**Steering servo with hold-down bracket, for 1/10 radio-controlled trucks**

**Who needs it**
- Makers of toy trucks need one small position servo to steer the front wheels of several models.
- It is a cheap product, and 200,000 are needed a year.
- We tool our own parts and build small drives on our own lines. Assembly must not wait for anything to cure.
- Repairers must be able to open it with a screwdriver.

**Performance at 6 V**
- Stall torque 0.22 N m; 525 degrees a second unloaded; at most 0.7 A.
- Moves a steady link pull of 0.55 kg.
- Steers 60 degrees each way from square, with its own end stops beyond.
- Holds 30 N on the link ball anywhere in that range. The truck's linkage has its own overload saver.
- At most 3 degrees of free play at the ball with the motor held.

**Fit in the truck**
- The servo lies on its broad side and is 16 mm thick there. At most 47 mm over its mounting ears; case at most 34 mm high.
- Four 4 mm chassis pegs, parallel to the output shaft, on 38.2 x 7.8 mm. The ears rest 22 mm above the base.
- The bracket lies on the upper broad side. It screws to two 4.6 mm posts, 35.4 mm apart, that flank the body; their tops lie 2.6 mm below that side. M2.5 screws, 4.5 mm heads.
- Output axis 7.7 mm from the middle of the pegs.
- Link ball 4.8 mm, 13.8 mm from the output axis, its centre 39.6 mm above the base.
- Servo and bracket together at most 22 g.

**Electrical**
- The receiver closes the position loop. Its five-way, 1.25 mm pitch connector has two ways for the motor and three for a 3.3 V position signal.
- The lead leaves at the end nearer the output.

**Environment**
- Outdoors on dirt: dust, damp, splashes and hard landings.

---

**What the truck asks of the servo**

1. **Loads.** At 13.8 mm radius, 0.22 N m is 16 N at the ball. The steady 0.55 kg is 5.4 N, or 0.075 N m, a third of stall. The 30 N hold is the worst case: 30 × 13.8 = 414 N mm, nearly twice stall. It sizes the gears, bearings and horn.

2. **Room.** The posts leave 35.4 − 4.6 = 30.8 mm for the body. I make it 30.5 x 16 mm. Motor, sensor and gears must share that length.

**Getting 183 to 1 into 30 mm**

3. **Motor.** An N20 brushed can, 12 x 10 x 15 mm, gives 1.75 mN m at 0.6 A and 16,000 rpm. Speed sets the ratio: 16,000 × 6 / 525 = 183. With 8% lost in each mesh, stall torque is 1.75 × 183 × 0.92⁴ = 229 mN m. The motor stands upright, so every mesh is a plain spur pair. Lying down, it would need a right-angle mesh.

4. **Four meshes, not three.** Three equal meshes need 5.7:1 each. At module 0.6, an 8-tooth last pinion would then drive a 27 mm wheel in a 16 mm case. Teeth half that size would halve the wheel, but on the same face width they would see about 150 MPa at the root, nearly double the 80 of the train I chose. The train is 7:38, 11:47, 9:27 and 8:21, in modules 0.3, 0.25, 0.4 and 0.6.

5. **Two pins instead of a row.** In a row, the centre distances alone add up to 8.7 + 7.2 + 7.2 + 6.8 = 29.9 mm, before half a motor and half a wheel. So the first and third gears share pin A, and the second runs on pin B. Pin B is only 0.4 mm off the motor's axis, so it stands on a small bridge over the motor pinion. Overlapping wheels are 0.45 mm apart.

6. **Gear materials follow the load.** At 30 N the last mesh carries 414 / 6.3 = 66 N at the pitch line. Estimated root stress there is up to 80 MPa. That rules out plain nylon and acetal, for which I allow 45 and 60 MPa in a knock.
   - Motor pinion: brass, because only 0.3 mm remains between its bore and its tooth roots.
   - First gear: nylon. Second gear: acetal.
   - Third gear: glass-filled nylon. Output gear: glass-filled PBT.
   - Plastic gears that mesh are always of unlike resins, which wear each other less than like ones.

**Holding four axes true**

7. **Three shells.** A deck between motor and gears carries both pins, the motor's front boss and the output's lower journal, so one moulding sets all their centres. With a cup and a lid, the deck would be a further part. Here it belongs to the middle case, open at both ends, with seams at 9.2 and 19.7 mm. Lips locate the covers. Bare seams would let splashes in, so they and the grommet are packed with waterproof grease; a gasket would lift the bottom cover off the motor.

8. **Output bearings.** The gear runs in a 5 mm bore in the lid and on a 3.94 mm hollow journal on the deck, 8.75 mm apart between their middles. A 30 N pull at the ball puts 30 × 19.05 / 8.75 = 65 N on the upper one. The 70 N force on the teeth can add 70 × 2.35 / 8.75 = 19 N. Together that is 7 MPa over 4.94 x 2.38 mm, half the 14 MPa that handbooks allow a plain nylon bearing. The shaft's 0.06 mm of play would let splashes in, so the horn squeezes a 6 x 1 mm O-ring into a groove 0.4 mm deep in the lid. End play leaves 0.3 to 0.5 mm under the horn, so the squeeze is 0.1 to 0.3 mm. The groove lies round the bearing; in the bore it would take 1.3 of the 2.38 mm.

9. **Sensor under the output.** The potentiometer's shaft passes through the hollow journal into a flatted slot in the gear. Three crush ribs there take out lost motion. Beside the output, it would need its own gear pair, with backlash inside the reading.

10. **Stops.** A nub on the output gear meets lugs in the lid at 70 degrees each way, 10 beyond the driven range. The potentiometer turns 220 degrees, so it never acts as the stop. At stall the nub presses with 220 / 4.25 = 52 N on 2.1 x 2.4 mm, or 10 MPa.

**Holding the motor without glue**

11. The can is pressed between five ribs that are 0.04 mm tight. Two crested rests in the bottom cover clamp it against the deck.

**Reaching the link and the chassis**

12. **Horn.** Arm, hub and ball are one glass-filled nylon moulding. The 2.7 mm neck sees 30 × 2.6 / 1.93 = 40 MPa, or about 60 at the notch of its 0.5 mm blend, against 69 allowed for glass-filled resin at stall, so a separate steel ball is not needed. Spline, sensor flat and nub are at fixed angles on the output gear, so the horn goes on square with the sensor centred.

13. **Ears.** The 4.2 mm holes would leave only about 0.1 mm of wall at the ears' ends, so they open outward.

14. **Bracket.** Its collars drop over the posts and clear each end of the body by 0.15 mm. Hollow cross bars stiffen the plate.

**How the parts are made at 200,000 a year**

- Shells, bracket, horn, gears and grommet are injection moulded, which repays its moulds at this volume. Shells have 0.6 degrees of draft.
- Compound gears are fed through rings of three pin gates, to keep them round. The gates are sunk below the face.
- The motor pinion is turned, reamed and hobbed from brass rod.
- Pin seats, bores and journals need fits of 0.01 to 0.06 mm, closer than ordinary moulding. Their mould inserts are ground, then lapped after the first shots.
- The core of the horn's spline also forms the underside of the hub, so that no mould seam crosses the O-ring's track. The steel that forms the ring's groove is ground lower after the first shots if the thinnest cord isn't squeezed with the horn lifted.

**Bought**

- Motor, 5 kohm potentiometer, 100 nF capacitor, and hardened needle pins of 1.2 x 14.8 and 1 x 9.8 mm.
- Four 1.4 x 24 case screws; two flanged 2 x 6 screws, for horn and potentiometer; one 6 x 1 O-ring, for the shaft.
- Five 28 AWG wires with a 1 A plug. Red and black feed the motor; brown, yellow and white serve the sensor. A squeezed grommet keeps a tug off the solder.

**Order of assembly**

1. Press both pins into the middle case. Fit the potentiometer from below and screw it down.
2. Press the pinion onto the motor, supporting the shaft's rear end. Solder on the capacitor, then press the motor in.
3. Centre the sensor. Grease and drop in the first, second, output and third gears, with the stop nub midway, so that it misses the lid's lugs.
4. Pack the upper seam with waterproof grease and lower the lid. Two guide posts enter it before the pins do.
5. Thread the wires through the grommet and solder them. Pack the lower seam, the grommet and the gaps between its wires with the same grease. Lay the grommet in, close the bottom cover and drive the four screws from below.
6. Centre the sensor, lay the greased O-ring in its groove, push on the horn and screw it down. The bracket ships loose.

For service, remove the horn and the four screws. The lid then lifts off the gears. Pack the seams with fresh grease before closing them.

**Check against the brief**

The model that follows still lacks the fuse, the faster motor and the stronger gear teeth called for below, and can't be released without them. The receiver's braking lies outside it.

| Target | Verdict |
|---|---|
| Cheap, 200,000 a year | Not costed; moulds, bought parts and assembly must be priced before release |
| 0.22 N m stall | Missed by estimate, and to be tested: 0.229 by calculation, before friction in the output's bearings and sealing ring. That leaves them 9 mN m, and at a friction of 0.1 the upper bearing alone takes 0.1 × 35 × 2.47 = 9 and the lower one, which also carries most of the force on the teeth, adds to that, so the faster motor must add what the tests show to be lacking |
| 525 degrees/s | Missed: the motor's free speed gives just 525, before any drag in the gears and sealing ring. A faster motor is needed, with more than 1.75 mN m and at most 0.7 A at stall with the fuse in circuit; the drag has to be measured to choose it |
| 0.7 A | Met at stall, 0.6, and the faster motor is held to 0.7; missed for a moment when reversing at full speed, nearly twice the stall current and so up to 1.3 with that motor, unless the receiver limits it. It must brake the motor to rest before reversing it; can the buyer's receiver do so? |
| 0.55 kg steady | Met by calculation, at a third of stall; to be tested for motor heat, and that the fuse stays closed |
| 60 degrees each way, with stops | Met, stops at 70; hitting them at full speed to be tested |
| 30 N hold | Missed if it outlasts a knock: the nylon pinion comes to 38 MPa, the acetal gear's wheel and pinion to 49 and 57, and the two glass-filled wheels to 77 and 80, against 30, 45 and 69 allowed at stall, so they all need wider teeth or stronger resins. To be tested, also for how long: with the faster motor it may draw 1.6 / 1.75 × 0.7 = 0.64 A, so near stall that the fuse will end a long hold; the buyer must say how long it has to last |
| 3 degrees of play | To be tested; estimate 2 from turning, and tilt in the output's bearings adds 0.06 × (19.05 + 10.3) / 8.75 = 0.2 mm at the ball, or 0.8. Above 3, the journals must fit closer |
| 22 g | Met, 19.8 so far; the fuse, the faster motor and the stronger teeth may add 2.2 |
| 16 mm thick, 47 over ears, 34 high | Met: 16, 42.7, 30.5 |
| Pegs, posts, output axis, ball, connector, lead exit | Met: 4.2 mm holes on 38.2 x 7.8, ears at 22; bracket holes on 35.4, seats 4.1 − 1.5 = 2.6 below the upper side; axis at 7.7; 4.8 mm ball at 13.8 and 30.9 + 8.7 = 39.6; five ways at 1.25; lead at the output's end |
| No curing; opens with a screwdriver | Met; the horn has to be levered off its tight spline |
| Dust, damp, landings | To be tested |
| Splashes | To be tested, both the grease in seams and grommet and the ring under the horn. The ring's room is at most 0.4 + 0.5 = 0.9 mm, and the ring itself lifts the horn that far, so its 1 mm cord is mostly squeezed by only 0.1. A cord 0.08 thin would leave 0.02, so the groove's depth has to be set on the first shots; the ring's drag costs torque and speed |

**Trade-offs, and what stays open**

- The 30 N hold leans on gear friction. The motor needs 414 / 183 × 0.92⁴ = 1.6 of its 1.75 mN m; without friction it would need 2.3 and give way. It has to be tested while shaken; if it slips, the motor must be stronger.
- At stall the nylon and acetal pinions are estimated at 29 and 44 MPa, against 30 and 45 allowed. With 30 N on the ball the acetal pinion comes to 57, against 60 in a knock. Those margins are too thin: a motor 4% stronger exceeds both stall limits, so it too needs the wider teeth or stronger resins.
- The lid's end wall thins to about 0.65 mm beside the output wheel, and to about 0.5 mm at the rebate for the lip.
- The close fits mean gauging parts, which costs money on a cheap product.
- There is no clutch or stall cut-out inside. The linkage saver and the receiver must protect gears and motor. Stalled, the faster motor may make 6 × 0.7 = 4.2 W of heat in a child's toy, so a resettable fuse in its lead must cut it off before it can burn anyone. The fuse's rating has to be found by stall tests, and its resistance costs some torque.

design.py (build123d, millimetres) builds the pieces and their assembly, and ends with product, the parts list, where each made piece names the folder of its shop programs. Its other words: bodies: what moves as one, the first standing still; joins: how the copies of a body hold; joints: a tree, each at 0 in the pose drawn; stops: copies that meet at the end of a range; couples: gears, screws, belts and cables; cables: drawn only; order: each copy with the way it comes from, and how far; show: about six seconds of the product at work; beside: lies by the product; part_of: the larger machine; yearly: how many are made in a year; spec: the ratings, loads, sizes and flows of such a product; drives: what moves each axis; tools: tool points with their payload. Part 1 of 2:

FILE: design.py
"""Five-wire steering servo of a 1/10 radio-controlled truck, with its hold-down bracket.

The servo's pieces have X from ear to ear, Y across the case and Z along the output shaft.
Heights ending in _Z are measured from the base of the case.
"""
from collections import namedtuple
from math import acos, cos, degrees, pi, radians, sin, tan

from build123d import *


# ---- Case
CASE_L, CASE_W, CASE_R = 30.5, 16, 1.2
LOWER_SEAM_Z, UPPER_SEAM_Z, LID_Z, PAD_Z = 9.2, 19.7, 29, 30
DRAFT = 0.6
SHUT_OFF_DRAFT = 3
WALL, FLOOR = 1.3, 1
LEAD_IN, FUNNEL_H, INSIDE_R = 0.3, 0.8, 0.4
LIP_T, LIP_H, LIP_PLAY = 0.6, 0.8, 0.1  # lap joint at both seams
RIB_T = 1.1
SEAT_PLAY = 0.1  # a side, round the potentiometer's body
GUIDE_X, GUIDE, GUIDE_Z, GUIDE_PLAY = 4.6, (1.4, 1.15), 24.3, 0.05  # two posts lead the lid down onto the pins
UNIT_PLAY = 0.03  # between the parts of a bought unit

# ---- Case screws, in the four corners
SCREW_X, SCREW_Y = 13.55, 6.3
SCREW_D, SCREW_L, SCREW_HEAD_D, SCREW_HEAD_H = 1.4, 24, 2.7, 1.15
SCREW_CLEAR_D, SCREW_PILOT_D, SCREW_PILOT_Z = 1.8, 1.15, 26.5
POST_R = 1.65
RELIEF_R, RELIEF_H = 1.55, 1.25  # the heads lie just inside the base

# ---- Ears: four open holes on 38.2 x 7.8 for the chassis
EAR_SPAN, EAR_Z, EAR_T, EAR_R = 42.7, 22, 2.1, 1.7
EAR_HOLE_D, EAR_PITCH_X, EAR_PITCH_Y, EAR_SLOT = 4.2, 38.2, 7.8, 2.2
EAR_SUNK_X, EAR_SUNK = 13.5, 0.1
EAR_EDGE_R, EAR_BLEND_R = 0.15, 0.4
GUSSET_L, GUSSET_H, GUSSET_W, GUSSET_RIDGE = 1.9, 2.5, 1.8, 0.4

# ---- Lid
SLOPE_X, SLOPE_END_Z = 11.9, 27.1
EDGE_R, BLEND_R = 0.25, 0.2
PAD_W, PAD_R = 14, 0.5
OUTPUT_PAD_X, OUTPUT_PAD_D = (-12.5, -1.1), 14
PLAIN_PAD_X = (1.9, 11.4)
BOSS_D, BOSS_Z = 10.4, 30.5
PIN_BOSS_D = 3
DIMPLE_X, DIMPLE_D, DIMPLE_H, PIP_D = 6.5, 2.1, 0.2, 0.9
LID_T = 1
CEILING_Z = LID_Z - LID_T
COLLAR_D = 8  # round the output's upper bearing
SEAL_D, SEAL_CORD, SEAL_GROOVE_D, SEAL_GROOVE_H = 6, 1, (5.8, 8.4), 0.4  # O-ring in the top of the boss, squeezed by the horn

# ---- Motor, N20 can with its tabs at the side; it is pushed in between tight ribs
MOTOR_D, MOTOR_AF, MOTOR_L, MOTOR_REAR_Z = 12, 10, 15, 1.4
MOTOR_BOSS_D, MOTOR_BOSS_H, MOTOR_BOSS_WELL = 4, 0.6, 0.3  # the rear boss dips into the floor
MOTOR_SHAFT_D, MOTOR_SHAFT_L, MOTOR_EDGE_R, MOTOR_END_T = 1, 2, 0.5, 1.1
ARMATURE_D, ARMATURE_L, COMMUTATOR_D, COMMUTATOR_L, AIR_GAP = 7.6, 9, 2.4, 3, 0.25
MOTOR_TAB_Y, MOTOR_TAB_H, MOTOR_TAB = 3, 0.7, (1.5, 0.2, 1.1)
MOTOR_RIB_Z, MOTOR_RIB_PITCH, MOTOR_GRIP = 10.5, 4, 0.04  # ribs and rests are so much tight
MOTOR_REST_L, MOTOR_REST_PITCH = 6, 6.4
PILOT_PLAY = 0.02  # on the front bosses of motor and potentiometer
PINION_L, PINION_BORE_D, PINION_CHAMFER = 1.3, 0.99, 0.1  # 0.01 tight on the shaft
CAP_D, CAP_T, CAP_LEAD_D, CAP_X = 4, 1.8, 0.4, -0.3
MOTOR_TAB_Z = MOTOR_REAR_Z + MOTOR_TAB_H

# ---- Gear train, 183 to 1 in all, greased: brass pinion, nylon, acetal, and the two coarse gears glass-filled
# With every gear pushed to the far side of its play, the load at the highest point of single contact, and no losses:
#   mesh                                            1          2          3          4
#   contact ratio                                   1.17       1.21       1.19       1.12
#   tooth bending at stall, pinion / wheel, MPa     16 / 20    29 / 38    44 / 59    51 / 62
#   the same with 30 N on the ball, off the stops   20 / 26    38 / 49    57 / 77    66 / 80
# Allowed at stall and in a knock: nylon 30 and 45 MPa, acetal 45 and 60, glass-filled 69 and 100.
# At 0.45 N m (32 N) the motor is driven backwards. The truck's linkage has the servo saver.
# With the motor held, backlash and play let the horn turn about 2 degrees, all of it inside the feedback loop.
Stage = namedtuple("Stage", "module pinion wheel centres face shift pinion_tip_d wheel_tip_d backlash")
STAGE_1 = Stage(0.3, 7, 38, 6.8, 0.8, 0.5, 2.9, 11.85, 0.03)
STAGE_2 = Stage(0.25, 11, 47, 7.2, 1.9, 0.25, 3.4, 11.95, 0.025)
STAGE_3 = Stage(0.4, 9, 27, STAGE_2.centres, 2.55, 0.25, 4.6, 11.25, 0.04)
STAGE_4 = Stage(0.6, 8, 21, 8.7, 3.7, 0.15, 6.2, 13.25, 0.04)
PRESSURE_ANGLE, TIP_CLEARANCE, ROOT_RISE = 20, 0.25, 0.5  # the last two in modules
OUTPUT_X = -7.7
PIN_A_X = OUTPUT_X + STAGE_4.centres
PIN_B_X = PIN_A_X + STAGE_2.centres
MOTOR_X = PIN_A_X + STAGE_1.centres
GEAR_ROOM, FACE_ROOM = 0.2, 0.25  # from tooth tips and from wheel faces to the case
END_PLAY = 0.2  # in all on each shaft
WHEEL_GAP = 0.45  # between wheels that overlap; end play and rocking leave 0.1 of it
GATES, GATE_WELL_D, GATE_WELL_H = 3, 1.4, 0.2  # each gear is fed through a ring of pin gates, sunk where a face runs
GEAR_1_GATE_R, GEAR_2_GATE_R, GEAR_3_GATE_R = 2.4, 4.2, 3.3

# The hardened pins are pressed down to the floors of their seats in the deck; their tips are a push fit in the lid, and end short of its sockets' floors.
# Bores, sockets and journals are formed by ground core pins, which are lapped after the first shots to hold them within 0.02.
PIN_A_D, PIN_A_L, PIN_B_D, PIN_B_L, PIN_CHAMFER = 1.2, 14.8, 1, 9.8, 0.1  # needle roller lengths, never over size
PIN_TOP_Z, PIN_SOCKET_Z = 29.1, 29.35
PIN_GRIP, SOCKET_PLAY, BORE_PLAY = 0.02, 0.01, 0.04
BORE_A_D, BORE_B_D = PIN_A_D + BORE_PLAY, PIN_B_D + BORE_PLAY
SEAT_A_D, SEAT_B_D, PIN_LEAD_IN = 3, 2.4, 0.2
SOCKET_A_BOSS_D, GEAR_3_CUP_D, GEAR_3_CUP_H = 3.4, 4, 1.3  # the lid's boss for pin A reaches down into the third gear

DECK_T = 0.8
UNDER_DECK_Z = MOTOR_REAR_Z + MOTOR_L
DECK_Z = UNDER_DECK_Z + DECK_T
GEAR_1_Z = DECK_Z + FACE_ROOM
GEAR_2_Z = GEAR_1_Z + STAGE_1.face + WHEEL_GAP
GEAR_3_Z = GEAR_2_Z + STAGE_2.face + WHEEL_GAP
WHEEL_3_Z = GEAR_3_Z + STAGE_4.face + WHEEL_GAP
GEAR_TOP_Z = WHEEL_3_Z + STAGE_3.face
GEAR_1_H, GEAR_2_H, GEAR_3_H = GEAR_3_Z - END_PLAY / 3 - GEAR_1_Z, GEAR_TOP_Z - GEAR_2_Z, GEAR_TOP_Z - GEAR_3_Z
GEAR_2_HUB_D, GEAR_2_CUP_D, GEAR_2_CUP_H = 4.8, 2.9, 2.9
BELL_D, BELL_BORE_D, BELL_H = 6.8, 6, 1.1  # the second wheel hangs round the bridge
BRIDGE_D, BRIDGE_Z, BRIDGE_CHAMFER = 5.4, (18.7, 19.45), 0.5  # carries pin B over the motor pinion
BRIDGE_ROOM = 0.15  # the first gear goes straight down past the bridge and its post

# ---- Output gear, its bearings and its stops
OUTPUT_Z, OUTPUT_FOOT_Z, OUTPUT_FOOT_D = 20.8, 19.2, 6.4
OUTPUT_FACE = WHEEL_3_Z - WHEEL_GAP - OUTPUT_Z
OUTPUT_HUB_D, OUTPUT_RIM_D, OUTPUT_WEB = 5.6, 7.8, 1.8
UPPER_BORE_D, LOWER_BORE_D, JOURNAL_PLAY, JOURNAL_LEAD_IN = 5, 4, 0.06, 0.12  # damp swells the nylon tower by 0.02
TOWER_D, TOWER_BORE_D, TOWER_Z, BRACE_T = 4.6, 2.3, 21.9, 1.5
SPLINE_TEETH, SPLINE_D, SPLINE_ROOT_D, SPLINE_GRIP = 20, 4.85, 4.3, 0.04  # the horn is a tight push fit
SPLINE_Z = (30.6, 34)
NUB_ANGLE, NUB_R, NUB_Z = 40, 5.3, 27.6
LUG_ANGLE, LUG_R = 24, 3.2
LUG_Z = WHEEL_3_Z
SLOT_Z, SLOT_PLAY, SHAFT_ROOM_D = (24.3, 27.2), 0.2, 2.6  # the potentiometer's shaft floats along its flat
CRUSH_D, CRUSH, CRUSH_PITCH = 0.5, 0.05, 1.1  # three ribs in the slot bite on that shaft, so that it has no lost motion
TRAVEL, OVERTRAVEL = 60, 10  # degrees that the receiver drives each way from square, and on from there to the stops
HORN_ANGLE = -6

# ---- Horn; heights from the underside of its hub
HORN_Z = 30.9
HUB_D, HUB_H = 7.7, 4.3
ARM_W, ARM_H, ARM_BLEND_L, ARM_BLEND_R = 5.7, (0.2, 3.3), 2.2, 4
BALL_D, BALL_REACH, BALL_H = 4.8, 13.8, 8.7  # 4.8 mm ball for model steering links
HEX_AF, HEX_H, NECK_D, NECK_H, NECK_BLEND_R = 4.5, 4.5, 2.7, 6.1, 0.5

# ---- Flanged thread-forming screw, for horn and potentiometer
FLANGED_D, FLANGED_L, FLANGED_PITCH = 2, 6, 0.8
POT_PILOT_D, HORN_PILOT_D = 1.6, 1.7  # in plain and in glass-filled resin
FLANGE_D, FLANGE_T, FLANGED_HEAD_D, FLANGED_HEAD_H = 4.7, 0.4, 3.7, 1.3
FLANGED_CLEAR_D = 2.2
PILOT_ROOM = 0.8  # under the screw's tip

# ---- Potentiometer, 9.5 mm square body with a bush, a mounting lug and a flatted shaft
POT_W, POT_H, POT_CORNER, POT_BACK_T, POT_Z = 9.5, 5, 0.8, 1.1, 14.7
POT_BUSH_D, POT_BUSH_H = 3, 1.2  # centres it under the tower
POT_SHAFT_D, POT_SHAFT_AF, POT_SHAFT_Z, POT_FLAT_L = 2, 1.5, 26.5, 2.6
POT_TAB, POT_TAB_X, POT_TAB_PITCH = (0.3, 1, 3.2), 3.5, 2
POT_RIB_Z, POT_RIB_PITCH = 10.7, 5
POT_REAR_Z = POT_Z - POT_H
POT_SCREW_X, POT_SCREW_Y, POT_BOSS_D, POT_LUG_T = -0.8, 2.6, 4.2, 0.5

# ---- Lead: five 28 AWG wires and a plug of the Molex PicoBlade pattern, 1.25 mm pitch
WIRE_COLOURS, WIRE_D = ("brown", "#f0a018", "white", "red", "black"), 0.9
NOTCH_W, NOTCH_MOUTH_W, NOTCH_H = 6.5, 7.7, 2.6
GROMMET_HEAD_T, GROMMET_SQUEEZE = 1, 0.5
WIRE_Z = LOWER_SEAM_Z - (NOTCH_H - GROMMET_SQUEEZE) / 2
PLUG_PITCH, PLUG_BODY, PLUG_FLANGE = 1.25, (6.8, 4, 2.4), (8, 1, 2.9)
PLUG_CAVITY, PLUG_PIN_HOLE, PLUG_WINDOW_L = (1, 3.5, 1.5), 0.5, 0.7
PLUG_LANCE_L, PLUG_LANCE_GAP = 1.4, 0.2
CONTACT_L, CONTACT_T = 3.1, 0.12

# ---- Bracket; heights from the ends of its collars
BRACKET_PITCH, BRACKET_HOLE_D, BRACKET_BOSS_D, BRACKET_BOSS_H, BRACKET_BOSS_DRAFT = 35.4, 2.8, 7.3, 6.1, 4
COUNTERBORE_D, COUNTERBORE_H = 4.7, 1.5
PLATE_H, PLATE_T, PLATE_W, PLATE_L, PLATE_DRAFT, PLATE_NOSE_ANGLE = 4.1, 1, 15.5, 19, 12, 64
SPINE_W, SPINE_H = 6.8, 5.85
PLATE_CHAMFER = 0.35
BAR_PITCH, BAR_L, BAR_W, BAR_TIP_W, BAR_TIP_R = 14.4, 23.5, 8.4, 3.1, 0.5
BAR_H, BAR_DRAFT, BAR_END_SLOPE, BAR_CHAMFER = 6.8, 15, 28, 0.5
POCKET_L, POCKET_W, POCKET_TIP_W, POCKET_H = 20.6, 5.8, 1.1, 1.4
FOOT_D, FOOT_FLATS, FOOT_RECESS_D, FOOT_RECESS_H = 7, (15.4, 20.9), 5.3, 1.5

LYING = Pos(0, 0, CASE_W / 2) * Rot(90, 0, 0)
BRACKET_PLACE = Pos(38.3, -11.2, 0) * Rot(0, 0, 90)
PLUG_AT = (-35.6, 13.4, PLUG_BODY[2] / 2)

UP = (Align.CENTER, Align.CENTER, Align.MIN)
DOWN = (Align.CENTER, Align.CENTER, Align.MAX)


def level(z):
    return Plane.XY.offset(z)


def lean(height, angle=DRAFT):
    return height * tan(radians(angle))


def polar(r, angle):
    return r * cos(radians(angle)), r * sin(radians(angle))


def ratio(stage):
    return stage.wheel / stage.pinion


def rings(builder, z, d):
    """The circular edges of diameter d at height z."""
    return builder.edges().filter_by(GeomType.CIRCLE).filter_by_position(Axis.Z, z - 0.01, z + 0.01).filter_by(lambda e: abs(2 * e.radius - d) < 0.01)


def corners():
    return GridLocations(2 * SCREW_X, 2 * SCREW_Y, 2, 2)


def corner_blocks(z, r):
    """The four corners of the case, each out to r round its screw."""
    side = 4 * POST_R
    with BuildSketch(level(z)) as blocks:
        with GridLocations(2 * (SCREW_X - r) + side, 2 * (SCREW_Y - r) + side, 2, 2):
            RectangleRounded(side, side, r)
    return blocks.sketch


def room(mouth, end, rounded=True):
    """The inside of a shell between its walls and corner posts, narrowing from its mouth by the draft."""
    with BuildPart() as inside:
        for z, inset in ((mouth, 0), (end, lean(abs(end - mouth)))):
            posts = corner_blocks(0, POST_R + inset)
            with BuildSketch(level(z)):
                Rectangle(CASE_L - 2 * (WALL + inset), CASE_W - 2 * (WALL + inset))
                add(posts, mode=Mode.SUBTRACT)
        loft(ruled=True)
        if rounded:
            fillet(inside.edges().group_by(Axis.Z)[-1 if end > mouth else 0], INSIDE_R)
    return inside.part


def lips(z, play=0.0, cable_end=True):
    """The locating lips between the corner posts; with play, the rebates that take them."""
    posts = corner_blocks(0, POST_R + 4 * LIP_PLAY - play)
    inset = WALL - LIP_T - play
    with BuildSketch(level(z)) as strips:
        Rectangle(CASE_L - 2 * inset, CASE_W - 2 * inset)
        add(posts, mode=Mode.SUBTRACT)
        if not play:
            Rectangle(CASE_L - 2 * WALL, CASE_W - 2 * WALL, mode=Mode.SUBTRACT)
        if not cable_end:
            with Locations((-CASE_L / 2, 0)):
                Rectangle(3 * WALL, 2 * SCREW_Y, mode=Mode.SUBTRACT)
    return strips.sketch


def involute(angle):
    return tan(angle) - angle


def teeth(z, module, count, shift, tip_d, root_d, backlash=0.0):
    """Involute spur teeth with round roots, the first one on +X."""
    alpha = radians(PRESSURE_ANGLE)
    base, root, tip = module * count / 2 * cos(alpha), root_d / 2, tip_d / 2
    at_base = (pi / 2 + 2 * shift * tan(alpha) - backlash / module) / count + involute(alpha)
    foot = max(base, root + ROOT_RISE * module)
    radii = (foot, foot + 0.45 * (tip - foot), tip)
    flank = [(r, degrees(at_base - involute(acos(base / r)))) for r in radii]
    step, foot_angle = 360 / count, flank[0][1]
    with BuildSketch(level(z)) as gear:
        with BuildLine():
            for k in range(count):
                mid = k * step
                rise = [polar(r, mid - a) for r, a in flank]
                fall = [polar(r, mid + a) for r, a in flank]
                ThreePointArc(*rise)
                Line(rise[-1], fall[-1])
                ThreePointArc(*fall)
                ThreePointArc(fall[0], polar(root, mid + step / 2), polar(foot, mid + step - foot_angle))
        make_face()
    return gear.sketch


def root_d(stage, mate_tip_d):
    return 2 * (stage.centres - TIP_CLEARANCE * stage.module) - mate_tip_d


def pinion_teeth(z, stage):
    return teeth(z, stage.module, stage.pinion, stage.shift, stage.pinion_tip_d, root_d(stage, stage.wheel_tip_d))


def wheel_teeth(z, stage):
    """The wheel takes the shift that the centres leave, and all the backlash."""
    alpha, count = radians(PRESSURE_ANGLE), stage.pinion + stage.wheel
    working = acos(stage.module * count / 2 * cos(alpha) / stage.centres)
    shift = count * (involute(working) - involute(alpha)) / (2 * tan(alpha)) - stage.shift
    return teeth(z, stage.module, stage.wheel, shift, stage.wheel_tip_d, root_d(stage, stage.pinion_tip_d), stage.backlash)


def gate_wells(z, r):
    """Sunk into the face at z, so that the stubs of the gates stay below it."""
    with BuildPart() as wells:
        with Locations((0, 0, z)), PolarLocations(r, GATES):
            Cylinder(GATE_WELL_D / 2, 2 * GATE_WELL_H)
    return wells.part


def spline(z, less=0.0):
    step = 360 / SPLINE_TEETH
    tooth = ((SPLINE_ROOT_D, -0.38), (SPLINE_D, -0.12), (SPLINE_D, 0.12), (SPLINE_ROOT_D, 0.38))
    with BuildSketch(level(z)) as serration:
        Polygon(*[polar((d - less) / 2, (k + a) * step) for k in range(SPLINE_TEETH) for d, a in tooth], align=None)
    return serration.sketch


def sector(z, x, inner, outer, start, end):
    with BuildSketch(level(z)) as wedge:
        with Locations((x, 0)):
            Polygon(polar(inner, start), polar(outer, start), polar(outer, end), polar(inner, end), align=None)
    return wedge.sketch


def cross_recess(top, span, depth):
    with BuildPart() as recess:
        with Locations((0, 0, top)):
            Cone(span / 5, span / 2, depth, align=DOWN)
        with BuildSketch(level(top)):
            Rectangle(span, span / 4.5)
            Rectangle(span / 4.5, span)
            Rectangle(span / 2.6, span / 2.6, rotation=45)
        extrude(amount=-depth, mode=Mode.INTERSECT)
    return recess.part


def make_bottom_cover():
    with BuildPart() as cover:
        with BuildSketch(level(LOWER_SEAM_Z)):
            RectangleRounded(CASE_L, CASE_W, CASE_R)
        extrude(amount=-LOWER_SEAM_Z, taper=DRAFT)
        fillet(cover.edges().group_by(Axis.Z)[0], EDGE_R)
        add(room(LOWER_SEAM_Z, FLOOR), mode=Mode.SUBTRACT)
        extrude(lips(LOWER_SEAM_Z, LIP_PLAY, cable_end=False), amount=-LIP_H - 2 * LIP_PLAY, mode=Mode.SUBTRACT)

        # Corner reliefs for the screw heads, each on a step inside
        with BuildSketch(level(FLOOR)):
            add(corner_blocks(0, RELIEF_R + FLOOR))
            Rectangle(CASE_L - WALL, CASE_W - WALL, mode=Mode.INTERSECT)
            with Locations((MOTOR_X, 0)):
                Circle(MOTOR_D / 2 + GEAR_ROOM, mode=Mode.SUBTRACT)
        extrude(amount=FLOOR)
        extrude(corner_blocks(0, RELIEF_R), amount=RELIEF_H, mode=Mode.SUBTRACT)
        with BuildSketch(level(LOWER_SEAM_Z)):
            with corners():
                Circle(SCREW_CLEAR_D / 2)
        extrude(amount=-LOWER_SEAM_Z, taper=DRAFT, mode=Mode.SUBTRACT)

        # Two sharp-crested rests are crushed against the motor's end cap, and clamp it to the deck
        with BuildSketch(level(FLOOR)):
            with Locations((MOTOR_X, 0)), GridLocations(0, MOTOR_REST_PITCH, 1, 2):
                Rectangle(MOTOR_REST_L, RIB_T)
        extrude(amount=MOTOR_REAR_Z + MOTOR_GRIP - FLOOR, taper=45)
        with Locations((MOTOR_X, 0, FLOOR)):
            Cylinder(MOTOR_BOSS_D / 2 + LEAD_IN, MOTOR_BOSS_WELL, align=DOWN, mode=Mode.SUBTRACT)

        # Stepped notch, in which the middle case squeezes the grommet onto the wires
        with BuildSketch(level(LOWER_SEAM_Z)):
            with Locations((-CASE_L / 2, 0)):
                Rectangle(3 * WALL, NOTCH_W)
                Rectangle(WALL, NOTCH_MOUTH_W)
        extrude(amount=-NOTCH_H, mode=Mode.SUBTRACT)
    return cover.part


def make_grommet():
    """Strain relief; its outer face is at x = 0, its underside at z = 0. The waist sits in the notch."""
    head_x, height = WALL + lean(NOTCH_H), NOTCH_H + GROMMET_SQUEEZE
    from_face = (Align.MIN, Align.CENTER)
    with BuildPart() as grommet:
        with BuildSketch():
            Rectangle(head_x + GROMMET_HEAD_T, NOTCH_W, align=from_face)
            Rectangle(WALL / 2, NOTCH_MOUTH_W, align=from_face)
            with Locations((head_x, 0)):
                Rectangle(GROMMET_HEAD_T, NOTCH_MOUTH_W, align=from_face)
        extrude(amount=height)
        with BuildSketch(Plane.YZ):
            with Locations((0, height / 2)):
                SlotOverall(len(WIRE_COLOURS) * WIRE_D, WIRE_D)
        extrude(amount=head_x + GROMMET_HEAD_T, mode=Mode.SUBTRACT)
    return grommet.part


def motor_opening():
    """Seat of the motor's front boss, and the pinion's room under the bridge."""
    seat_r, room_r, height = (MOTOR_BOSS_D + PILOT_PLAY) / 2, STAGE_1.pinion_tip_d / 2 + LEAD_IN, BRIDGE_Z[0] - DECK_Z
    with BuildPart() as opening:
        with Locations((MOTOR_X, 0, UNDER_DECK_Z)):
            Cylinder(seat_r, DECK_T, align=UP)
            Cone(seat_r + JOURNAL_LEAD_IN, seat_r, JOURNAL_LEAD_IN, align=UP)
        with Locations((MOTOR_X, 0, DECK_Z)):
            Cone(room_r, room_r - lean(height, SHUT_OFF_DRAFT), height, align=UP)
    return opening.part


def funnel(x, z, length, width):
    """Lead-in at the ends of the ribs round a seat."""
    with BuildPart() as lead_in:
        for height, more in ((z, 3 * LEAD_IN), (z + FUNNEL_H, 0)):
            with BuildSketch(level(height)):
                with Locations((x, 0)):
                    RectangleRounded(length + more, width + more, length / 4)
        loft(ruled=True)
    return lead_in.part


def make_middle_case():
    inner_x, inner_y = CASE_L / 2 - WALL, CASE_W / 2 - WALL
    pot_half, motor_half = POT_W / 2 + SEAT_PLAY, MOTOR_AF / 2 - MOTOR_GRIP
    partition_x = MOTOR_X - motor_half - RIB_T / 2
    with BuildPart() as case:
        with BuildSketch(level(LOWER_SEAM_Z)):
            RectangleRounded(CASE_L, CASE_W, CASE_R)
        extrude(amount=UPPER_SEAM_Z - LOWER_SEAM_Z, taper=DRAFT)
        add(room(LOWER_SEAM_Z, UNDER_DECK_Z), mode=Mode.SUBTRACT)
        add(room(UPPER_SEAM_Z, DECK_Z, rounded=False), mode=Mode.SUBTRACT)
        extrude(lips(UPPER_SEAM_Z), amount=LIP_H)
        extrude(lips(LOWER_SEAM_Z, cable_end=False), amount=-LIP_H)
        lip_ends = case.edges().group_by(Axis.Z)[0] + case.edges().group_by(Axis.Z)[-1]
        chamfer([e for e in lip_ends if max(abs(e.center().X) - inner_x, abs(e.center().Y) - inner_y) > LIP_T - LIP_PLAY / 2], LEAD_IN)
        with BuildSketch(level(LOWER_SEAM_Z)):
            with corners():
                Circle(SCREW_CLEAR_D / 2)
        extrude(amount=UPPER_SEAM_Z - LOWER_SEAM_Z, taper=DRAFT, mode=Mode.SUBTRACT)

        # The end wall and its lip make room for the second wheel
        with BuildSketch(level(DECK_Z)):
            with Locations((PIN_B_X, 0)):
                Circle(STAGE_2.wheel_tip_d / 2 + GEAR_ROOM)
        extrude(amount=UPPER_SEAM_Z - DECK_Z, mode=Mode.SUBTRACT)
        with Locations((inner_x, 0, UPPER_SEAM_Z)):
            Box(2 * WALL, CASE_W / 3, LIP_H, align=UP, mode=Mode.SUBTRACT)

        # Guide posts on the side walls, which enter the lid before the pins do
        with Locations((GUIDE_X, 0, DECK_Z)), GridLocations(0, 2 * inner_y - GUIDE[1], 1, 2):
            Box(GUIDE[0], GUIDE[1] + 2 * GUIDE_PLAY, UPPER_SEAM_Z + LIP_H - DECK_Z, align=UP)
        with BuildSketch(level(UPPER_SEAM_Z + LIP_H)):
            with Locations((GUIDE_X, 0)), GridLocations(0, 2 * (inner_y - GUIDE_PLAY) - GUIDE[1], 1, 2):
                Rectangle(*GUIDE)
        extrude(amount=GUIDE_Z - UPPER_SEAM_Z - LIP_H, taper=DRAFT)
        chamfer(case.edges().group_by(Axis.Z)[-1], LEAD_IN)

        # Motor pocket: a partition and two ribs on the flats, one rib on each round side; their draft wedges the can tight
        with BuildSketch(level(UNDER_DECK_Z)):
            Rectangle(CASE_L - WALL, CASE_W - WALL)
            with Locations((MOTOR_X, 0)):
                Rectangle(2 * motor_half, MOTOR_D - 2 * MOTOR_GRIP, mode=Mode.SUBTRACT)
            with BuildSketch(mode=Mode.INTERSECT):
                with Locations((partition_x, 0), (MOTOR_X, 0)):
                    Rectangle(RIB_T, CASE_W)
                with Locations((inner_x, 0)), GridLocations(0, MOTOR_RIB_PITCH, 1, 2):
                    Rectangle(MOTOR_AF, RIB_T)
        extrude(amount=MOTOR_RIB_Z - UNDER_DECK_Z, taper=DRAFT)
        add(funnel(MOTOR_X, MOTOR_RIB_Z, MOTOR_AF, MOTOR_D), mode=Mode.SUBTRACT)

        # Potentiometer seat: five ribs round its body, which run on under the tower, and the boss of its screw
        for end in (POT_RIB_Z, POT_Z):
            with BuildSketch(level(UNDER_DECK_Z)):
                with Locations((OUTPUT_X, 0)):
                    Rectangle(POT_RIB_PITCH, TOWER_D)
                    with GridLocations(POT_RIB_PITCH, 0, 2, 1):
                        Rectangle(RIB_T, CASE_W - WALL)
                with Locations((-inner_x - WALL / 2, 0)):
                    Rectangle(pot_half, RIB_T, align=(Align.MIN, Align.CENTER))
                if end < POT_Z:
                    with Locations((OUTPUT_X, 0)):
                        Rectangle(2 * pot_half, 2 * pot_half, mode=Mode.SUBTRACT)
            extrude(amount=end - UNDER_DECK_Z, taper=DRAFT)
        add(funnel(OUTPUT_X, POT_RIB_Z, POT_W, POT_W), mode=Mode.SUBTRACT)
        with BuildSketch(level(UNDER_DECK_Z)):
            with Locations((POT_SCREW_X, POT_SCREW_Y)):
                Circle(POT_BOSS_D / 2)
            with Locations((POT_SCREW_X, POT_SCREW_Y + RIB_T)):
                Rectangle(partition_x - POT_SCREW_X, POT_SCREW_Y, align=(Align.MIN, Align.MAX))
        extrude(amount=POT_REAR_Z + POT_LUG_T - UNDER_DECK_Z, taper=DRAFT)
        pilot_h = FLANGED_L - POT_LUG_T + PILOT_ROOM
        with Locations((POT_SCREW_X, POT_SCREW_Y, POT_REAR_Z + POT_LUG_T)):
            Cone(POT_PILOT_D / 2 + lean(pilot_h / 2), POT_PILOT_D / 2 - lean(pilot_h / 2), pilot_h, align=UP, mode=Mode.SUBTRACT)

        # Tower: the output gear's lower journal and thrust face, hollow for the potentiometer's shaft and braced to three walls
        shoulder_z = OUTPUT_FOOT_Z - END_PLAY - GEAR_ROOM
        with BuildSketch(level(DECK_Z)):
            with Locations((OUTPUT_X, 0)):
                Rectangle(BRACE_T, CASE_W - WALL)
                Rectangle(OUTPUT_X + inner_x + WALL / 2, BRACE_T, align=(Align.MAX, Align.CENTER))
        extrude(amount=shoulder_z - DECK_Z)
        with Locations((OUTPUT_X, 0, DECK_Z)):
            Cylinder(TOWER_D / 2, shoulder_z - DECK_Z, align=UP)
            Cylinder((LOWER_BORE_D - JOURNAL_PLAY) / 2, TOWER_Z - DECK_Z, align=UP)
        chamfer(rings(case, TOWER_Z, LOWER_BORE_D - JOURNAL_PLAY), PIN_LEAD_IN)
        with Locations((OUTPUT_X, 0, POT_Z)):
            height = TOWER_Z - POT_Z
            Cone(TOWER_BORE_D / 2 + lean(height), TOWER_BORE_D / 2, height, align=UP, mode=Mode.SUBTRACT)
            seat_r = (POT_BUSH_D + PILOT_PLAY) / 2
            Cylinder(seat_r, POT_BUSH_H + GEAR_ROOM, align=UP, mode=Mode.SUBTRACT)
            Cone(seat_r + PIN_LEAD_IN, seat_r, PIN_LEAD_IN, align=UP, mode=Mode.SUBTRACT)

        # Bridge over the motor pinion, open toward the first gear, with the post of pin B
        seat_a_z, seat_b_z = GEAR_1_Z - END_PLAY / 3, GEAR_2_Z + GEAR_2_CUP_H - END_PLAY / 2
        with BuildPart():
            with Locations((PIN_B_X, 0, DECK_Z)):
                Cylinder(BRIDGE_D / 2, BRIDGE_Z[1] - DECK_Z, align=UP)
                chamfer(edges().group_by(Axis.Z)[-1], BRIDGE_CHAMFER)
                Cylinder(SEAT_B_D / 2, seat_b_z - DECK_Z, align=UP)
            with Locations((PIN_A_X, 0, DECK_Z)):
                Cylinder(STAGE_1.wheel_tip_d / 2 + BRIDGE_ROOM, seat_b_z - DECK_Z, align=UP, mode=Mode.SUBTRACT)
        add(motor_opening(), mode=Mode.SUBTRACT)

        # Tight seats of the two pins; their tops are the thrust faces of the first and second gear
        foot_a_z, foot_b_z = PIN_TOP_Z - PIN_A_L, PIN_TOP_Z - PIN_B_L
        with Locations((PIN_A_X, 0, seat_a_z)):
            height = seat_a_z - foot_a_z + FLOOR
            Cone(SEAT_A_D / 2 - lean(height), SEAT_A_D / 2, height, align=DOWN)
        for x, d, top, foot in ((PIN_A_X, PIN_A_D, seat_a_z, foot_a_z), (PIN_B_X, PIN_B_D, seat_b_z, foot_b_z)):
            r = (d - PIN_GRIP) / 2
            with Locations((x, 0, top)):
                CounterSinkHole(r, r + PIN_LEAD_IN, top - foot, counter_sink_angle=90)
    return case.part


def under_ears():
    """The space under both ears, from the inner edge of the sunk corners outward."""
    with BuildPart() as space:
        with Locations((0, 0, EAR_Z)), GridLocations(2 * EAR_SUNK_X + EAR_SPAN, 0, 2, 1):
            Box(EAR_SPAN, 2 * EAR_SPAN, EAR_Z - UPPER_SEAM_Z, align=DOWN)
    return space.part


def under_slope(drop):
    """All that lies under the lid's sloped shoulder, lowered by drop."""
    fall = (LID_Z - SLOPE_END_Z) / (CASE_L / 2 - SLOPE_X)
    reach = EAR_SPAN / 2 - SLOPE_X
    with BuildPart() as wedge:
        with BuildSketch(Plane.XZ):
            Polygon((-CASE_L, 0), (SLOPE_X + reach, 0), (SLOPE_X + reach, LID_Z - drop - fall * reach),
                    (SLOPE_X - reach, LID_Z - drop + fall * reach), (-CASE_L, LID_Z - drop + fall * reach), align=None)
        extrude(amount=CASE_W, both=True)
    return wedge.part


def pads(z, inset=0.0):
    """The two raised pads of the lid; inset, the hollows under them."""
    with BuildSketch(level(z)) as outline:
        for left, right in (OUTPUT_PAD_X, PLAIN_PAD_X):
            with Locations(((left + right) / 2, 0)):
                RectangleRounded(right - left - 2 * inset, PAD_W - 2 * inset, PAD_R)
        with BuildSketch():
            with Locations((OUTPUT_X, 0)):
                Circle(OUTPUT_PAD_D / 2 - inset)
                Rectangle(OUTPUT_PAD_D, PAD_W - 2 * inset - 4 * PAD_R, align=(Align.MAX, Align.CENTER), mode=Mode.INTERSECT)
    return outline.sketch


def make_top_cover():
    ear_top = EAR_Z + EAR_T
    with BuildPart() as inside:
        add(room(UPPER_SEAM_Z, CEILING_Z))
        add(under_slope(WALL), mode=Mode.INTERSECT)
        for x, stage, top in ((OUTPUT_X, STAGE_4, LUG_Z), (PIN_B_X, STAGE_2, GEAR_3_Z)):
            with BuildSketch(level(UPPER_SEAM_Z)):
                with Locations((x, 0)):
                    Circle(stage.wheel_tip_d / 2 + GEAR_ROOM)
            extrude(amount=top - UPPER_SEAM_Z, taper=DRAFT)
        extrude(pads(CEILING_Z - INSIDE_R, LID_T), amount=PAD_Z - LID_Z + INSIDE_R)
        extrude(lips(UPPER_SEAM_Z, LIP_PLAY), amount=LIP_H + 2 * LIP_PLAY)

    with BuildPart() as blends:
        # From the end walls into the tops of the ears; they run out round the corners
        inset = lean(ear_top - UPPER_SEAM_Z)
        with BuildSketch(level(ear_top)):
            RectangleRounded(CASE_L - 2 * inset, CASE_W - 2 * inset, CASE_R - inset)
        extrude(amount=2 * EAR_BLEND_R, taper=DRAFT)
        with Locations((0, 0, ear_top)):
            Box(EAR_SPAN, EAR_SPAN, EAR_BLEND_R, align=DOWN)
        fillet(blends.edges().filter_by_position(Axis.Z, ear_top, ear_top).filter_by(lambda e: max(abs(e.center().X), abs(e.center().Y)) < CASE_L / 2), EAR_BLEND_R)
        Box(EAR_SPAN - 2 * EAR_R, CASE_W - 2 * (inset + EAR_EDGE_R), LID_Z, align=UP, mode=Mode.INTERSECT)

    with BuildPart() as ears:
        with BuildSketch(level(UPPER_SEAM_Z)):
            RectangleRounded(EAR_SPAN, CASE_W, EAR_R)
        extrude(amount=ear_top - UPPER_SEAM_Z, taper=DRAFT)
        fillet(ears.edges().group_by(Axis.Z)[-1], EAR_EDGE_R)

    with BuildPart() as cover:
        with BuildSketch(level(UPPER_SEAM_Z)):
            RectangleRounded(CASE_L, CASE_W, CASE_R)
        extrude(amount=LID_Z - UPPER_SEAM_Z, taper=DRAFT)
        add(under_slope(0), mode=Mode.INTERSECT)
        fillet(cover.edges().filter_by(lambda e: e.bounding_box().min.Z > ear_top and abs(e.center().X - SLOPE_X) > EDGE_R / 10), EDGE_R)

        # Ears, flush with the sides; the corners under them are sunk and lean the other way
        add(ears.part)
        add(blends.part)
        add(under_ears(), mode=Mode.SUBTRACT)
        with BuildSketch(level(EAR_Z)):
            RectangleRounded(CASE_L - EAR_SUNK, CASE_W - 2 * EAR_SUNK, CASE_R)
        extrude(amount=UPPER_SEAM_Z - EAR_Z, taper=DRAFT)
        with BuildSketch(level(EAR_Z)):
            with GridLocations(EAR_PITCH_X, EAR_PITCH_Y, 2, 2):
                Circle(EAR_HOLE_D / 2)
            with GridLocations(EAR_SPAN, EAR_PITCH_Y, 2, 2):
                Rectangle(EAR_SPAN - EAR_PITCH_X, EAR_SLOT)
        extrude(amount=EAR_T, mode=Mode.SUBTRACT)
        for side in (-1, 1):
            for z, tip, width in ((ear_top, CASE_L / 2 + GUSSET_L, GUSSET_W), (ear_top + GUSSET_H, CASE_L / 2 - EDGE_R, GUSSET_RIDGE)):
                root = CASE_L / 2 - 2 * EDGE_R
                with BuildSketch(level(z)):
                    Polygon(*[(side * x, side * y / 2) for x, y in ((root, -width), (tip, -GUSSET_RIDGE), (tip, GUSSET_RIDGE), (root, width))], align=None)
            loft(ruled=True)

        # Pads, the round boss under the horn, the boss over pin A, the dimple and the groove of the sealing ring
        extrude(pads(LID_Z), amount=PAD_Z - LID_Z)
        with Locations((PIN_A_X, 0, LID_Z)):
            Cylinder(PIN_BOSS_D / 2, PAD_Z - LID_Z, align=UP)
        fillet(cover.edges().group_by(Axis.Z)[-1], EDGE_R)
        with Locations((OUTPUT_X, 0, PAD_Z)):
            Cylinder(BOSS_D / 2, BOSS_Z - PAD_Z, align=UP)
        fillet(cover.edges().group_by(Axis.Z)[-1], EDGE_R)
        fillet(rings(cover, PAD_Z, BOSS_D), BLEND_R)
        with BuildSketch(level(PAD_Z)):
            with Locations((DIMPLE_X, 0)):
                Circle(DIMPLE_D / 2)
                Circle(PIP_D / 2, mode=Mode.SUBTRACT)
        extrude(amount=-DIMPLE_H, mode=Mode.SUBTRACT)
        with BuildSketch(level(BOSS_Z)):
            with Locations((OUTPUT_X, 0)):
                Circle(SEAL_GROOVE_D[1] / 2)
                Circle(SEAL_GROOVE_D[0] / 2, mode=Mode.SUBTRACT)
        extrude(amount=-SEAL_GROOVE_H, mode=Mode.SUBTRACT)

        # Gear room, with the output's upper bearing, its two stops and the sockets of the pins
        add(inside.part, mode=Mode.SUBTRACT)
        with Locations((OUTPUT_X, 0, CEILING_Z)):
            Cylinder(COLLAR_D / 2, LID_T, align=UP)
            Cylinder(UPPER_BORE_D / 2, BOSS_Z - CEILING_Z, align=UP, mode=Mode.SUBTRACT)
            Cone(UPPER_BORE_D / 2 + JOURNAL_LEAD_IN, UPPER_BORE_D / 2, JOURNAL_LEAD_IN, align=UP, mode=Mode.SUBTRACT)
        face = 180 - TRAVEL - OVERTRAVEL - NUB_ANGLE / 2
        for behind, outer in ((0, CASE_W / 2 - WALL / 2), (LUG_ANGLE, LUG_R + WALL)):  # a lug, and its buttress
            for start in (face - behind - LUG_ANGLE, behind - face):
                extrude(sector(LUG_Z, OUTPUT_X, LUG_R, outer, start, start + LUG_ANGLE), amount=LID_Z - LUG_Z)
        thrust_a_z, thrust_b_z = GEAR_TOP_Z - GEAR_3_CUP_H + END_PLAY / 3, GEAR_TOP_Z + END_PLAY / 2
        for x, d, boss_d, thrust_z in ((PIN_A_X, PIN_A_D, SOCKET_A_BOSS_D, thrust_a_z), (PIN_B_X, PIN_B_D, PIN_BOSS_D, thrust_b_z)):
            r = (d + SOCKET_PLAY) / 2
            with Locations((x, 0, thrust_z)):
                Cone(boss_d / 2, boss_d / 2 + lean(LID_Z - thrust_z), LID_Z - thrust_z, align=UP)
                Cylinder(r, PIN_SOCKET_Z - thrust_z, align=UP, mode=Mode.SUBTRACT)
                Cone(r + PIN_LEAD_IN, r, PIN_LEAD_IN, align=UP, mode=Mode.SUBTRACT)
        with Locations((0, 0, UPPER_SEAM_Z)), corners():
            height = SCREW_PILOT_Z - UPPER_SEAM_Z
            Cone(SCREW_PILOT_D / 2 + lean(height / 2), SCREW_PILOT_D / 2 - lean(height / 2), height, align=UP, mode=Mode.SUBTRACT)
            Cone(SCREW_CLEAR_D / 2 - JOURNAL_LEAD_IN, SCREW_PILOT_D / 2, LEAD_IN, align=UP, mode=Mode.SUBTRACT)
    return cover.part


def make_motor_pinion():
    tip_r = STAGE_1.pinion_tip_d / 2
    with BuildPart() as pinion:
        extrude(pinion_teeth(0, STAGE_1), amount=PINION_L)
        with BuildSketch(Plane.XZ):
            with Locations((tip_r, PINION_L)):
                RegularPolygon(PINION_CHAMFER, 4)
        revolve(axis=Axis.Z, mode=Mode.SUBTRACT)
        Cylinder(PINION_BORE_D / 2, PINION_L, align=UP, mode=Mode.SUBTRACT)
        Cone(PINION_BORE_D / 2 + PINION_CHAMFER, PINION_BORE_D / 2, PINION_CHAMFER, align=UP, mode=Mode.SUBTRACT)
    return pinion.part


def make_first_gear():
    with BuildPart() as gear:
        extrude(wheel_teeth(0, STAGE_1), amount=STAGE_1.face)
        extrude(pinion_teeth(STAGE_1.face, STAGE_2), amount=GEAR_1_H - STAGE_1.face)
        Cylinder(BORE_A_D / 2, GEAR_1_H, align=UP, mode=Mode.SUBTRACT)
        Cone(BORE_A_D / 2 + LEAD_IN, BORE_A_D / 2, LEAD_IN, align=UP, mode=Mode.SUBTRACT)
        add(gate_wells(0, GEAR_1_GATE_R), mode=Mode.SUBTRACT)
    return gear.part


def make_second_gear():
    hub_h = WHEEL_3_Z - WHEEL_GAP - GEAR_2_Z
    with BuildPart() as gear:
        extrude(wheel_teeth(0, STAGE_2), amount=STAGE_2.face)
        with Locations((0, 0, STAGE_2.face)):
            Cone(BELL_D / 2, GEAR_2_HUB_D / 2, (BELL_D - GEAR_2_HUB_D) / 2, align=UP)
        Cylinder(GEAR_2_HUB_D / 2, hub_h, align=UP)
        extrude(pinion_teeth(hub_h, STAGE_3), amount=GEAR_2_H - hub_h)
        Cylinder(BELL_BORE_D / 2, BELL_H - BRIDGE_CHAMFER, align=UP, mode=Mode.SUBTRACT)
        with Locations((0, 0, BELL_H)):
            Cone(BELL_BORE_D / 2, BELL_BORE_D / 2 - BRIDGE_CHAMFER, BRIDGE_CHAMFER, align=DOWN, mode=Mode.SUBTRACT)
        Cylinder(GEAR_2_CUP_D / 2, GEAR_2_CUP_H, align=UP, mode=Mode.SUBTRACT)
        Cylinder(BORE_B_D / 2, GEAR_2_H, align=UP, mode=Mode.SUBTRACT)
        with Locations((0, 0, GEAR_2_CUP_H)):
            Cone(BORE_B_D / 2 + LEAD_IN, BORE_B_D / 2, LEAD_IN, align=UP, mode=Mode.SUBTRACT)
        add(gate_wells(0, GEAR_2_GATE_R), mode=Mode.SUBTRACT)
    return gear.part


def make_third_gear():
    with BuildPart() as gear:
        extrude(pinion_teeth(0, STAGE_4), amount=GEAR_3_H - STAGE_3.face)
        extrude(wheel_teeth(GEAR_3_H - STAGE_3.face, STAGE_3), amount=STAGE_3.face)
        with Locations((0, 0, GEAR_3_H)):
            CounterBoreHole(BORE_A_D / 2, GEAR_3_CUP_D / 2, GEAR_3_CUP_H)
        Cone(BORE_A_D / 2 + LEAD_IN, BORE_A_D / 2, LEAD_IN, align=UP, mode=Mode.SUBTRACT)
        add(gate_wells(GEAR_3_H, GEAR_3_GATE_R), mode=Mode.SUBTRACT)
    return gear.part


def flatted_shaft(z, play=0.0):
    with BuildSketch(level(z)) as section:
        Circle((POT_SHAFT_D + play) / 2)
        with Locations((POT_SHAFT_AF - POT_SHAFT_D / 2 + play / 2, 0)):
            Rectangle(POT_SHAFT_D, 2 * POT_SHAFT_D, align=(Align.MIN, Align.CENTER), mode=Mode.SUBTRACT)
    return section.sketch

def make_output_gear():
    """The underside of the wheel is at z = 0."""
    hub_h, journal_h, top = CEILING_Z - END_PLAY / 2 - OUTPUT_Z, SPLINE_Z[0] - OUTPUT_Z, SPLINE_Z[1] - OUTPUT_Z
    foot_h, bore_z = OUTPUT_Z - OUTPUT_FOOT_Z, TOWER_Z + END_PLAY / 2 - OUTPUT_Z
    slot_z, slot_h = SLOT_Z[0] - OUTPUT_Z, SLOT_Z[1] - SLOT_Z[0]
    with BuildPart() as gear:
        extrude(wheel_teeth(0, STAGE_4), amount=OUTPUT_FACE)
        with Locations((0, 0, OUTPUT_WEB)):
            Cylinder(OUTPUT_RIM_D / 2, OUTPUT_FACE, align=UP, mode=Mode.SUBTRACT)
        Cone(OUTPUT_HUB_D / 2 + lean(hub_h), OUTPUT_HUB_D / 2, hub_h, align=UP)
        fillet(gear.edges().filter_by_position(Axis.Z, OUTPUT_WEB, OUTPUT_WEB).filter_by(GeomType.CIRCLE), INSIDE_R)
        Cylinder((UPPER_BORE_D - JOURNAL_PLAY) / 2, journal_h, align=UP)
        extrude(spline(journal_h), amount=top - journal_h)
        with BuildSketch(Plane.XZ):
            with Locations((SPLINE_D / 2, top)):
                Rectangle(2 * LEAD_IN, 2 * LEAD_IN, rotation=45)
        revolve(axis=Axis.Z, mode=Mode.SUBTRACT)

        # Stop nub, opposite the mesh
        extrude(sector(OUTPUT_WEB, 0, OUTPUT_HUB_D / 2 - LEAD_IN, NUB_R, 180 - NUB_ANGLE / 2, 180 + NUB_ANGLE / 2), amount=NUB_Z - OUTPUT_Z - OUTPUT_WEB)

        # Foot with the lower bearing; its rim takes the gates, and stands clear of the tower's shoulder
        Cone(OUTPUT_FOOT_D / 2, OUTPUT_FOOT_D / 2 + lean(foot_h), foot_h, align=DOWN)
        with Locations((0, 0, -foot_h)):
            Cylinder(LOWER_BORE_D / 2, foot_h + bore_z, align=UP, mode=Mode.SUBTRACT)
            Cone(LOWER_BORE_D / 2 + PIN_LEAD_IN, LOWER_BORE_D / 2, PIN_LEAD_IN, align=UP, mode=Mode.SUBTRACT)

        # Ribbed slot for the potentiometer, pilot for the horn screw
        Cylinder(SHAFT_ROOM_D / 2, slot_z, align=UP, mode=Mode.SUBTRACT)
        with BuildSketch(level(slot_z)):
            add(flatted_shaft(0, SLOT_PLAY))
            on_flat, on_round = (r - CRUSH + CRUSH_D / 2 for r in (POT_SHAFT_AF - POT_SHAFT_D / 2, POT_SHAFT_D / 2))
            with Locations((on_flat, -CRUSH_PITCH / 2), (on_flat, CRUSH_PITCH / 2), (-on_round, 0)):
                Circle(CRUSH_D / 2, mode=Mode.SUBTRACT)
        extrude(amount=slot_h, mode=Mode.SUBTRACT)
        pilot_h = SPLINE_Z[1] - (HORN_Z + HUB_H - FLANGED_L) + PILOT_ROOM
        with Locations((0, 0, top)):
            Cone(HORN_PILOT_D / 2 - lean(pilot_h / 2), HORN_PILOT_D / 2 + lean(pilot_h / 2), pilot_h, align=DOWN, mode=Mode.SUBTRACT)
            Cone(HORN_PILOT_D / 2, FLANGED_D / 2, LEAD_IN, align=DOWN, mode=Mode.SUBTRACT)
    return gear.part


def make_horn():
    under, over = ARM_H
    start, end, crest = HUB_D / 2 - LEAD_IN, BALL_REACH + ARM_W, HUB_H - EDGE_R
    with BuildPart() as arm:
        # The mould parts along the middle of the arm, so its faces fall away to both sides
        with BuildSketch(Plane.YZ):
            with BuildLine():
                Polyline((start + ARM_BLEND_L, over), (end, over), (end, under), (0, under), (0, crest), (start, crest))
                RadiusArc((start, crest), (start + ARM_BLEND_L, over), -ARM_BLEND_R)
            make_face()
        extrude(amount=ARM_W, taper=DRAFT, both=True)
        with BuildSketch():
            with Locations((0, BALL_REACH / 2)):
                SlotCenterToCenter(BALL_REACH, ARM_W, rotation=90)
        extrude(amount=HUB_H, mode=Mode.INTERSECT)
        fillet(arm.edges().filter_by(lambda e: e.center().Y > start and abs(e.center().X) > ARM_W / 8 and e.bounding_box().size.Z < HUB_H - over), EDGE_R)

    with BuildPart() as stud:
        foot, corner = (under + over) / 2, HEX_AF / 2 + LEAD_IN
        with BuildSketch(Plane.YZ) as profile:
            Polygon((0, foot), (corner, foot), (corner, HEX_H), (NECK_D / 2, NECK_H), (NECK_D / 2, BALL_H), (0, BALL_H), align=None)
            with Locations((0, BALL_H)):
                Circle(BALL_D / 2)
            Rectangle(BALL_D, BALL_H + BALL_D, align=(Align.MIN, Align.MIN), mode=Mode.INTERSECT)
            fillet(profile.vertices().filter_by(lambda v: abs(v.X - NECK_D / 2) < 0.01), NECK_BLEND_R)
        revolve(axis=Axis.Z)
        with BuildSketch():
            Circle(BALL_D)
            RegularPolygon(HEX_AF / 2, 6, major_radius=False, mode=Mode.SUBTRACT)
        extrude(amount=NECK_H, mode=Mode.SUBTRACT)

    with BuildPart() as horn:
        Cylinder(HUB_D / 2, HUB_H, align=UP)
        fillet(horn.edges().group_by(Axis.Z)[-1], EDGE_R)
        add(arm.part)
        with Locations((0, BALL_REACH)):
            add(stud.part)
        extrude(spline(0, SPLINE_GRIP), amount=SPLINE_Z[1] - HORN_Z, mode=Mode.SUBTRACT)
        Cone(SPLINE_D / 2 + SPLINE_GRIP, SPLINE_ROOT_D / 2 - SPLINE_GRIP, LEAD_IN, align=UP, mode=Mode.SUBTRACT)
        Cylinder(FLANGED_CLEAR_D / 2, HUB_H, align=UP, mode=Mode.SUBTRACT)
    return horn.part


def diamond(length, width, tip):
    """Corners of a cross bar, which lies along Y."""
    return [(width / 2, 0), (tip / 2, length / 2), (-tip / 2, length / 2), (-width / 2, 0), (-tip / 2, -length / 2), (tip / 2, -length / 2)]


def make_bracket():
    rise = BAR_H - BAR_CHAMFER - PLATE_H
    side, end = lean(rise, BAR_DRAFT), lean(rise, BAR_END_SLOPE)
    with BuildPart() as bar:
        for height, less_l, less_w in ((PLATE_H, 0, 0), (PLATE_H + rise, end, side), (BAR_H, end + BAR_CHAMFER, side + BAR_CHAMFER)):
            tip = BAR_TIP_W - 2 * less_w + less_l * (BAR_W - BAR_TIP_W) / (BAR_L / 2)
            with BuildSketch(level(height)) as section:
                Polygon(*diamond(BAR_L - 2 * less_l, BAR_W - 2 * less_w, tip), align=None)
                fillet(section.vertices(), BAR_TIP_R)
        loft(ruled=True)

    with BuildPart() as bracket:
        with BuildSketch(level(PLATE_H)):
            nose_x, nose_y = polar(FOOT_D / 2, PLATE_NOSE_ANGLE)
            half = [(BRACKET_PITCH / 2 + nose_x, nose_y), (PLATE_L / 2, PLATE_W / 2), (-PLATE_L / 2, PLATE_W / 2), (-BRACKET_PITCH / 2 - nose_x, nose_y)]
            Polygon(*half, *[(-x, -y) for x, y in half], align=None)
        extrude(amount=PLATE_T, taper=PLATE_DRAFT)
        chamfer(bracket.edges().group_by(Axis.Z)[-1], PLATE_CHAMFER)
        with BuildSketch(level(PLATE_H + PLATE_T - PLATE_CHAMFER)):
            Rectangle(BRACKET_PITCH, SPINE_W + 2 * lean(PLATE_CHAMFER, PLATE_DRAFT))
        extrude(amount=SPINE_H - PLATE_H - PLATE_T + PLATE_CHAMFER, taper=PLATE_DRAFT)
        chamfer(bracket.edges().group_by(Axis.Z)[-1].filter_by(Axis.X), PLATE_CHAMFER)
        with GridLocations(BAR_PITCH, 0, 2, 1):
            add(bar.part)
        with BuildSketch(level(PLATE_H)):
            with GridLocations(BAR_PITCH, 0, 2, 1):
                Polygon(*diamond(POCKET_L, POCKET_W, POCKET_TIP_W), align=None)
        extrude(amount=POCKET_H, taper=PLATE_DRAFT, mode=Mode.SUBTRACT)

        # Bosses, and under them the collars that sit on the chassis posts and flank the servo
        with BuildSketch(level(PLATE_H)):
            with GridLocations(BRACKET_PITCH, 0, 2, 1):
                Circle(BRACKET_BOSS_D / 2)
        extrude(amount=BRACKET_BOSS_H - PLATE_H, taper=BRACKET_BOSS_DRAFT)
        fillet(bracket.edges().filter_by(GeomType.CIRCLE).filter_by_position(Axis.Z, BRACKET_BOSS_H, BRACKET_BOSS_H), BLEND_R)
        with BuildSketch(level(PLATE_H)):
            with GridLocations(BRACKET_PITCH, 0, 2, 1):
                Circle(FOOT_D / 2)
            Rectangle(2 * FOOT_FLATS[1], PLATE_W, mode=Mode.INTERSECT)
            Rectangle(2 * FOOT_FLATS[0], PLATE_W, mode=Mode.SUBTRACT)
        extrude(amount=-PLATE_H, taper=DRAFT)
        with GridLocations(BRACKET_PITCH, 0, 2, 1):
            Cylinder(FOOT_RECESS_D / 2, FOOT_RECESS_H, align=UP, mode=Mode.SUBTRACT)
            with Locations((0, 0, BRACKET_BOSS_H)):
                CounterBoreHole(BRACKET_HOLE_D / 2, COUNTERBORE_D / 2, COUNTERBORE_H)
    return bracket.part


def make_motor():
    """Can with magnets, bearings, brushes and solder tabs; the front face is at z = 0."""
    with BuildPart() as can:
        with BuildSketch():
            Circle(MOTOR_D / 2)
            Rectangle(MOTOR_AF, MOTOR_D + 1, mode=Mode.INTERSECT)
        extrude(amount=-MOTOR_L)
        fillet(can.edges().group_by(Axis.Z)[-1], MOTOR_EDGE_R)
        with Locations((0, 0, MOTOR_BOSS_H)):
            Cylinder(MOTOR_BOSS_D / 2, MOTOR_L + 2 * MOTOR_BOSS_H, align=DOWN)
        chamfer(can.edges().group_by(Axis.Z)[-1], PIN_CHAMFER)
        with Locations((-(MOTOR_AF + MOTOR_TAB[0]) / 2, 0, MOTOR_TAB_H - MOTOR_L)), GridLocations(0, 2 * MOTOR_TAB_Y, 1, 2):
            Box(*MOTOR_TAB)
        Hole((MOTOR_SHAFT_D + UNIT_PLAY) / 2)
        with Locations((0, 0, -MOTOR_END_T)):
            Cylinder(ARMATURE_D / 2 + AIR_GAP, ARMATURE_L + COMMUTATOR_L + 2 * AIR_GAP, align=DOWN, mode=Mode.SUBTRACT)
    return can.part


def make_motor_rotor():
    """Shaft with the three-pole armature and the commutator; its rear end lies open, and takes the force when the pinion is pressed on."""
    with BuildPart() as shaft:
        with Locations((0, 0, MOTOR_SHAFT_L)):
            Cylinder(MOTOR_SHAFT_D / 2, MOTOR_SHAFT_L + MOTOR_L + MOTOR_BOSS_H, align=DOWN)
        chamfer(shaft.edges().group_by(Axis.Z)[-1], PINION_CHAMFER)
        with BuildSketch(level(-MOTOR_END_T - AIR_GAP)):
            Circle(ARMATURE_D / 2)
            with PolarLocations(ARMATURE_D / 2, 3):
                Rectangle(ARMATURE_D / 2, MOTOR_SHAFT_D, mode=Mode.SUBTRACT)
        extrude(amount=-ARMATURE_L)
        with Locations((0, 0, -MOTOR_END_T - AIR_GAP - ARMATURE_L)):
            Cylinder(COMMUTATOR_D / 2, COMMUTATOR_L, align=DOWN)
    return shaft.part


def make_capacitor():
    """Ceramic disc; its leads lie at z = 0 and reach the inner faces of the motor's tabs."""
    spread = MOTOR_TAB_Y - MOTOR_TAB[1] / 2 - CAP_LEAD_D / 2
    centre = CAP_D / 2 + CAP_LEAD_D
    with BuildPart() as capacitor:
        with Locations((0, 0, centre)):
            Cylinder(CAP_D / 2, CAP_T, rotation=(0, 90, 0))
        fillet(capacitor.edges().filter_by(GeomType.CIRCLE), CAP_T / 3)
        for side in (-1, 1):
            with BuildLine() as lead:
                FilletPolyline((0, side * CAP_D / 4, centre), (0, side * CAP_D / 4, 0), (0, side * spread, 0),
                               (MOTOR_X - CAP_X - MOTOR_AF / 2 - CAP_LEAD_D, side * spread, 0), radius=2 * CAP_LEAD_D)
            with BuildSketch(Plane(lead.line @ 0, z_dir=lead.line % 0)):
                Circle(CAP_LEAD_D / 2)
            sweep(path=lead.line)
    return capacitor.part
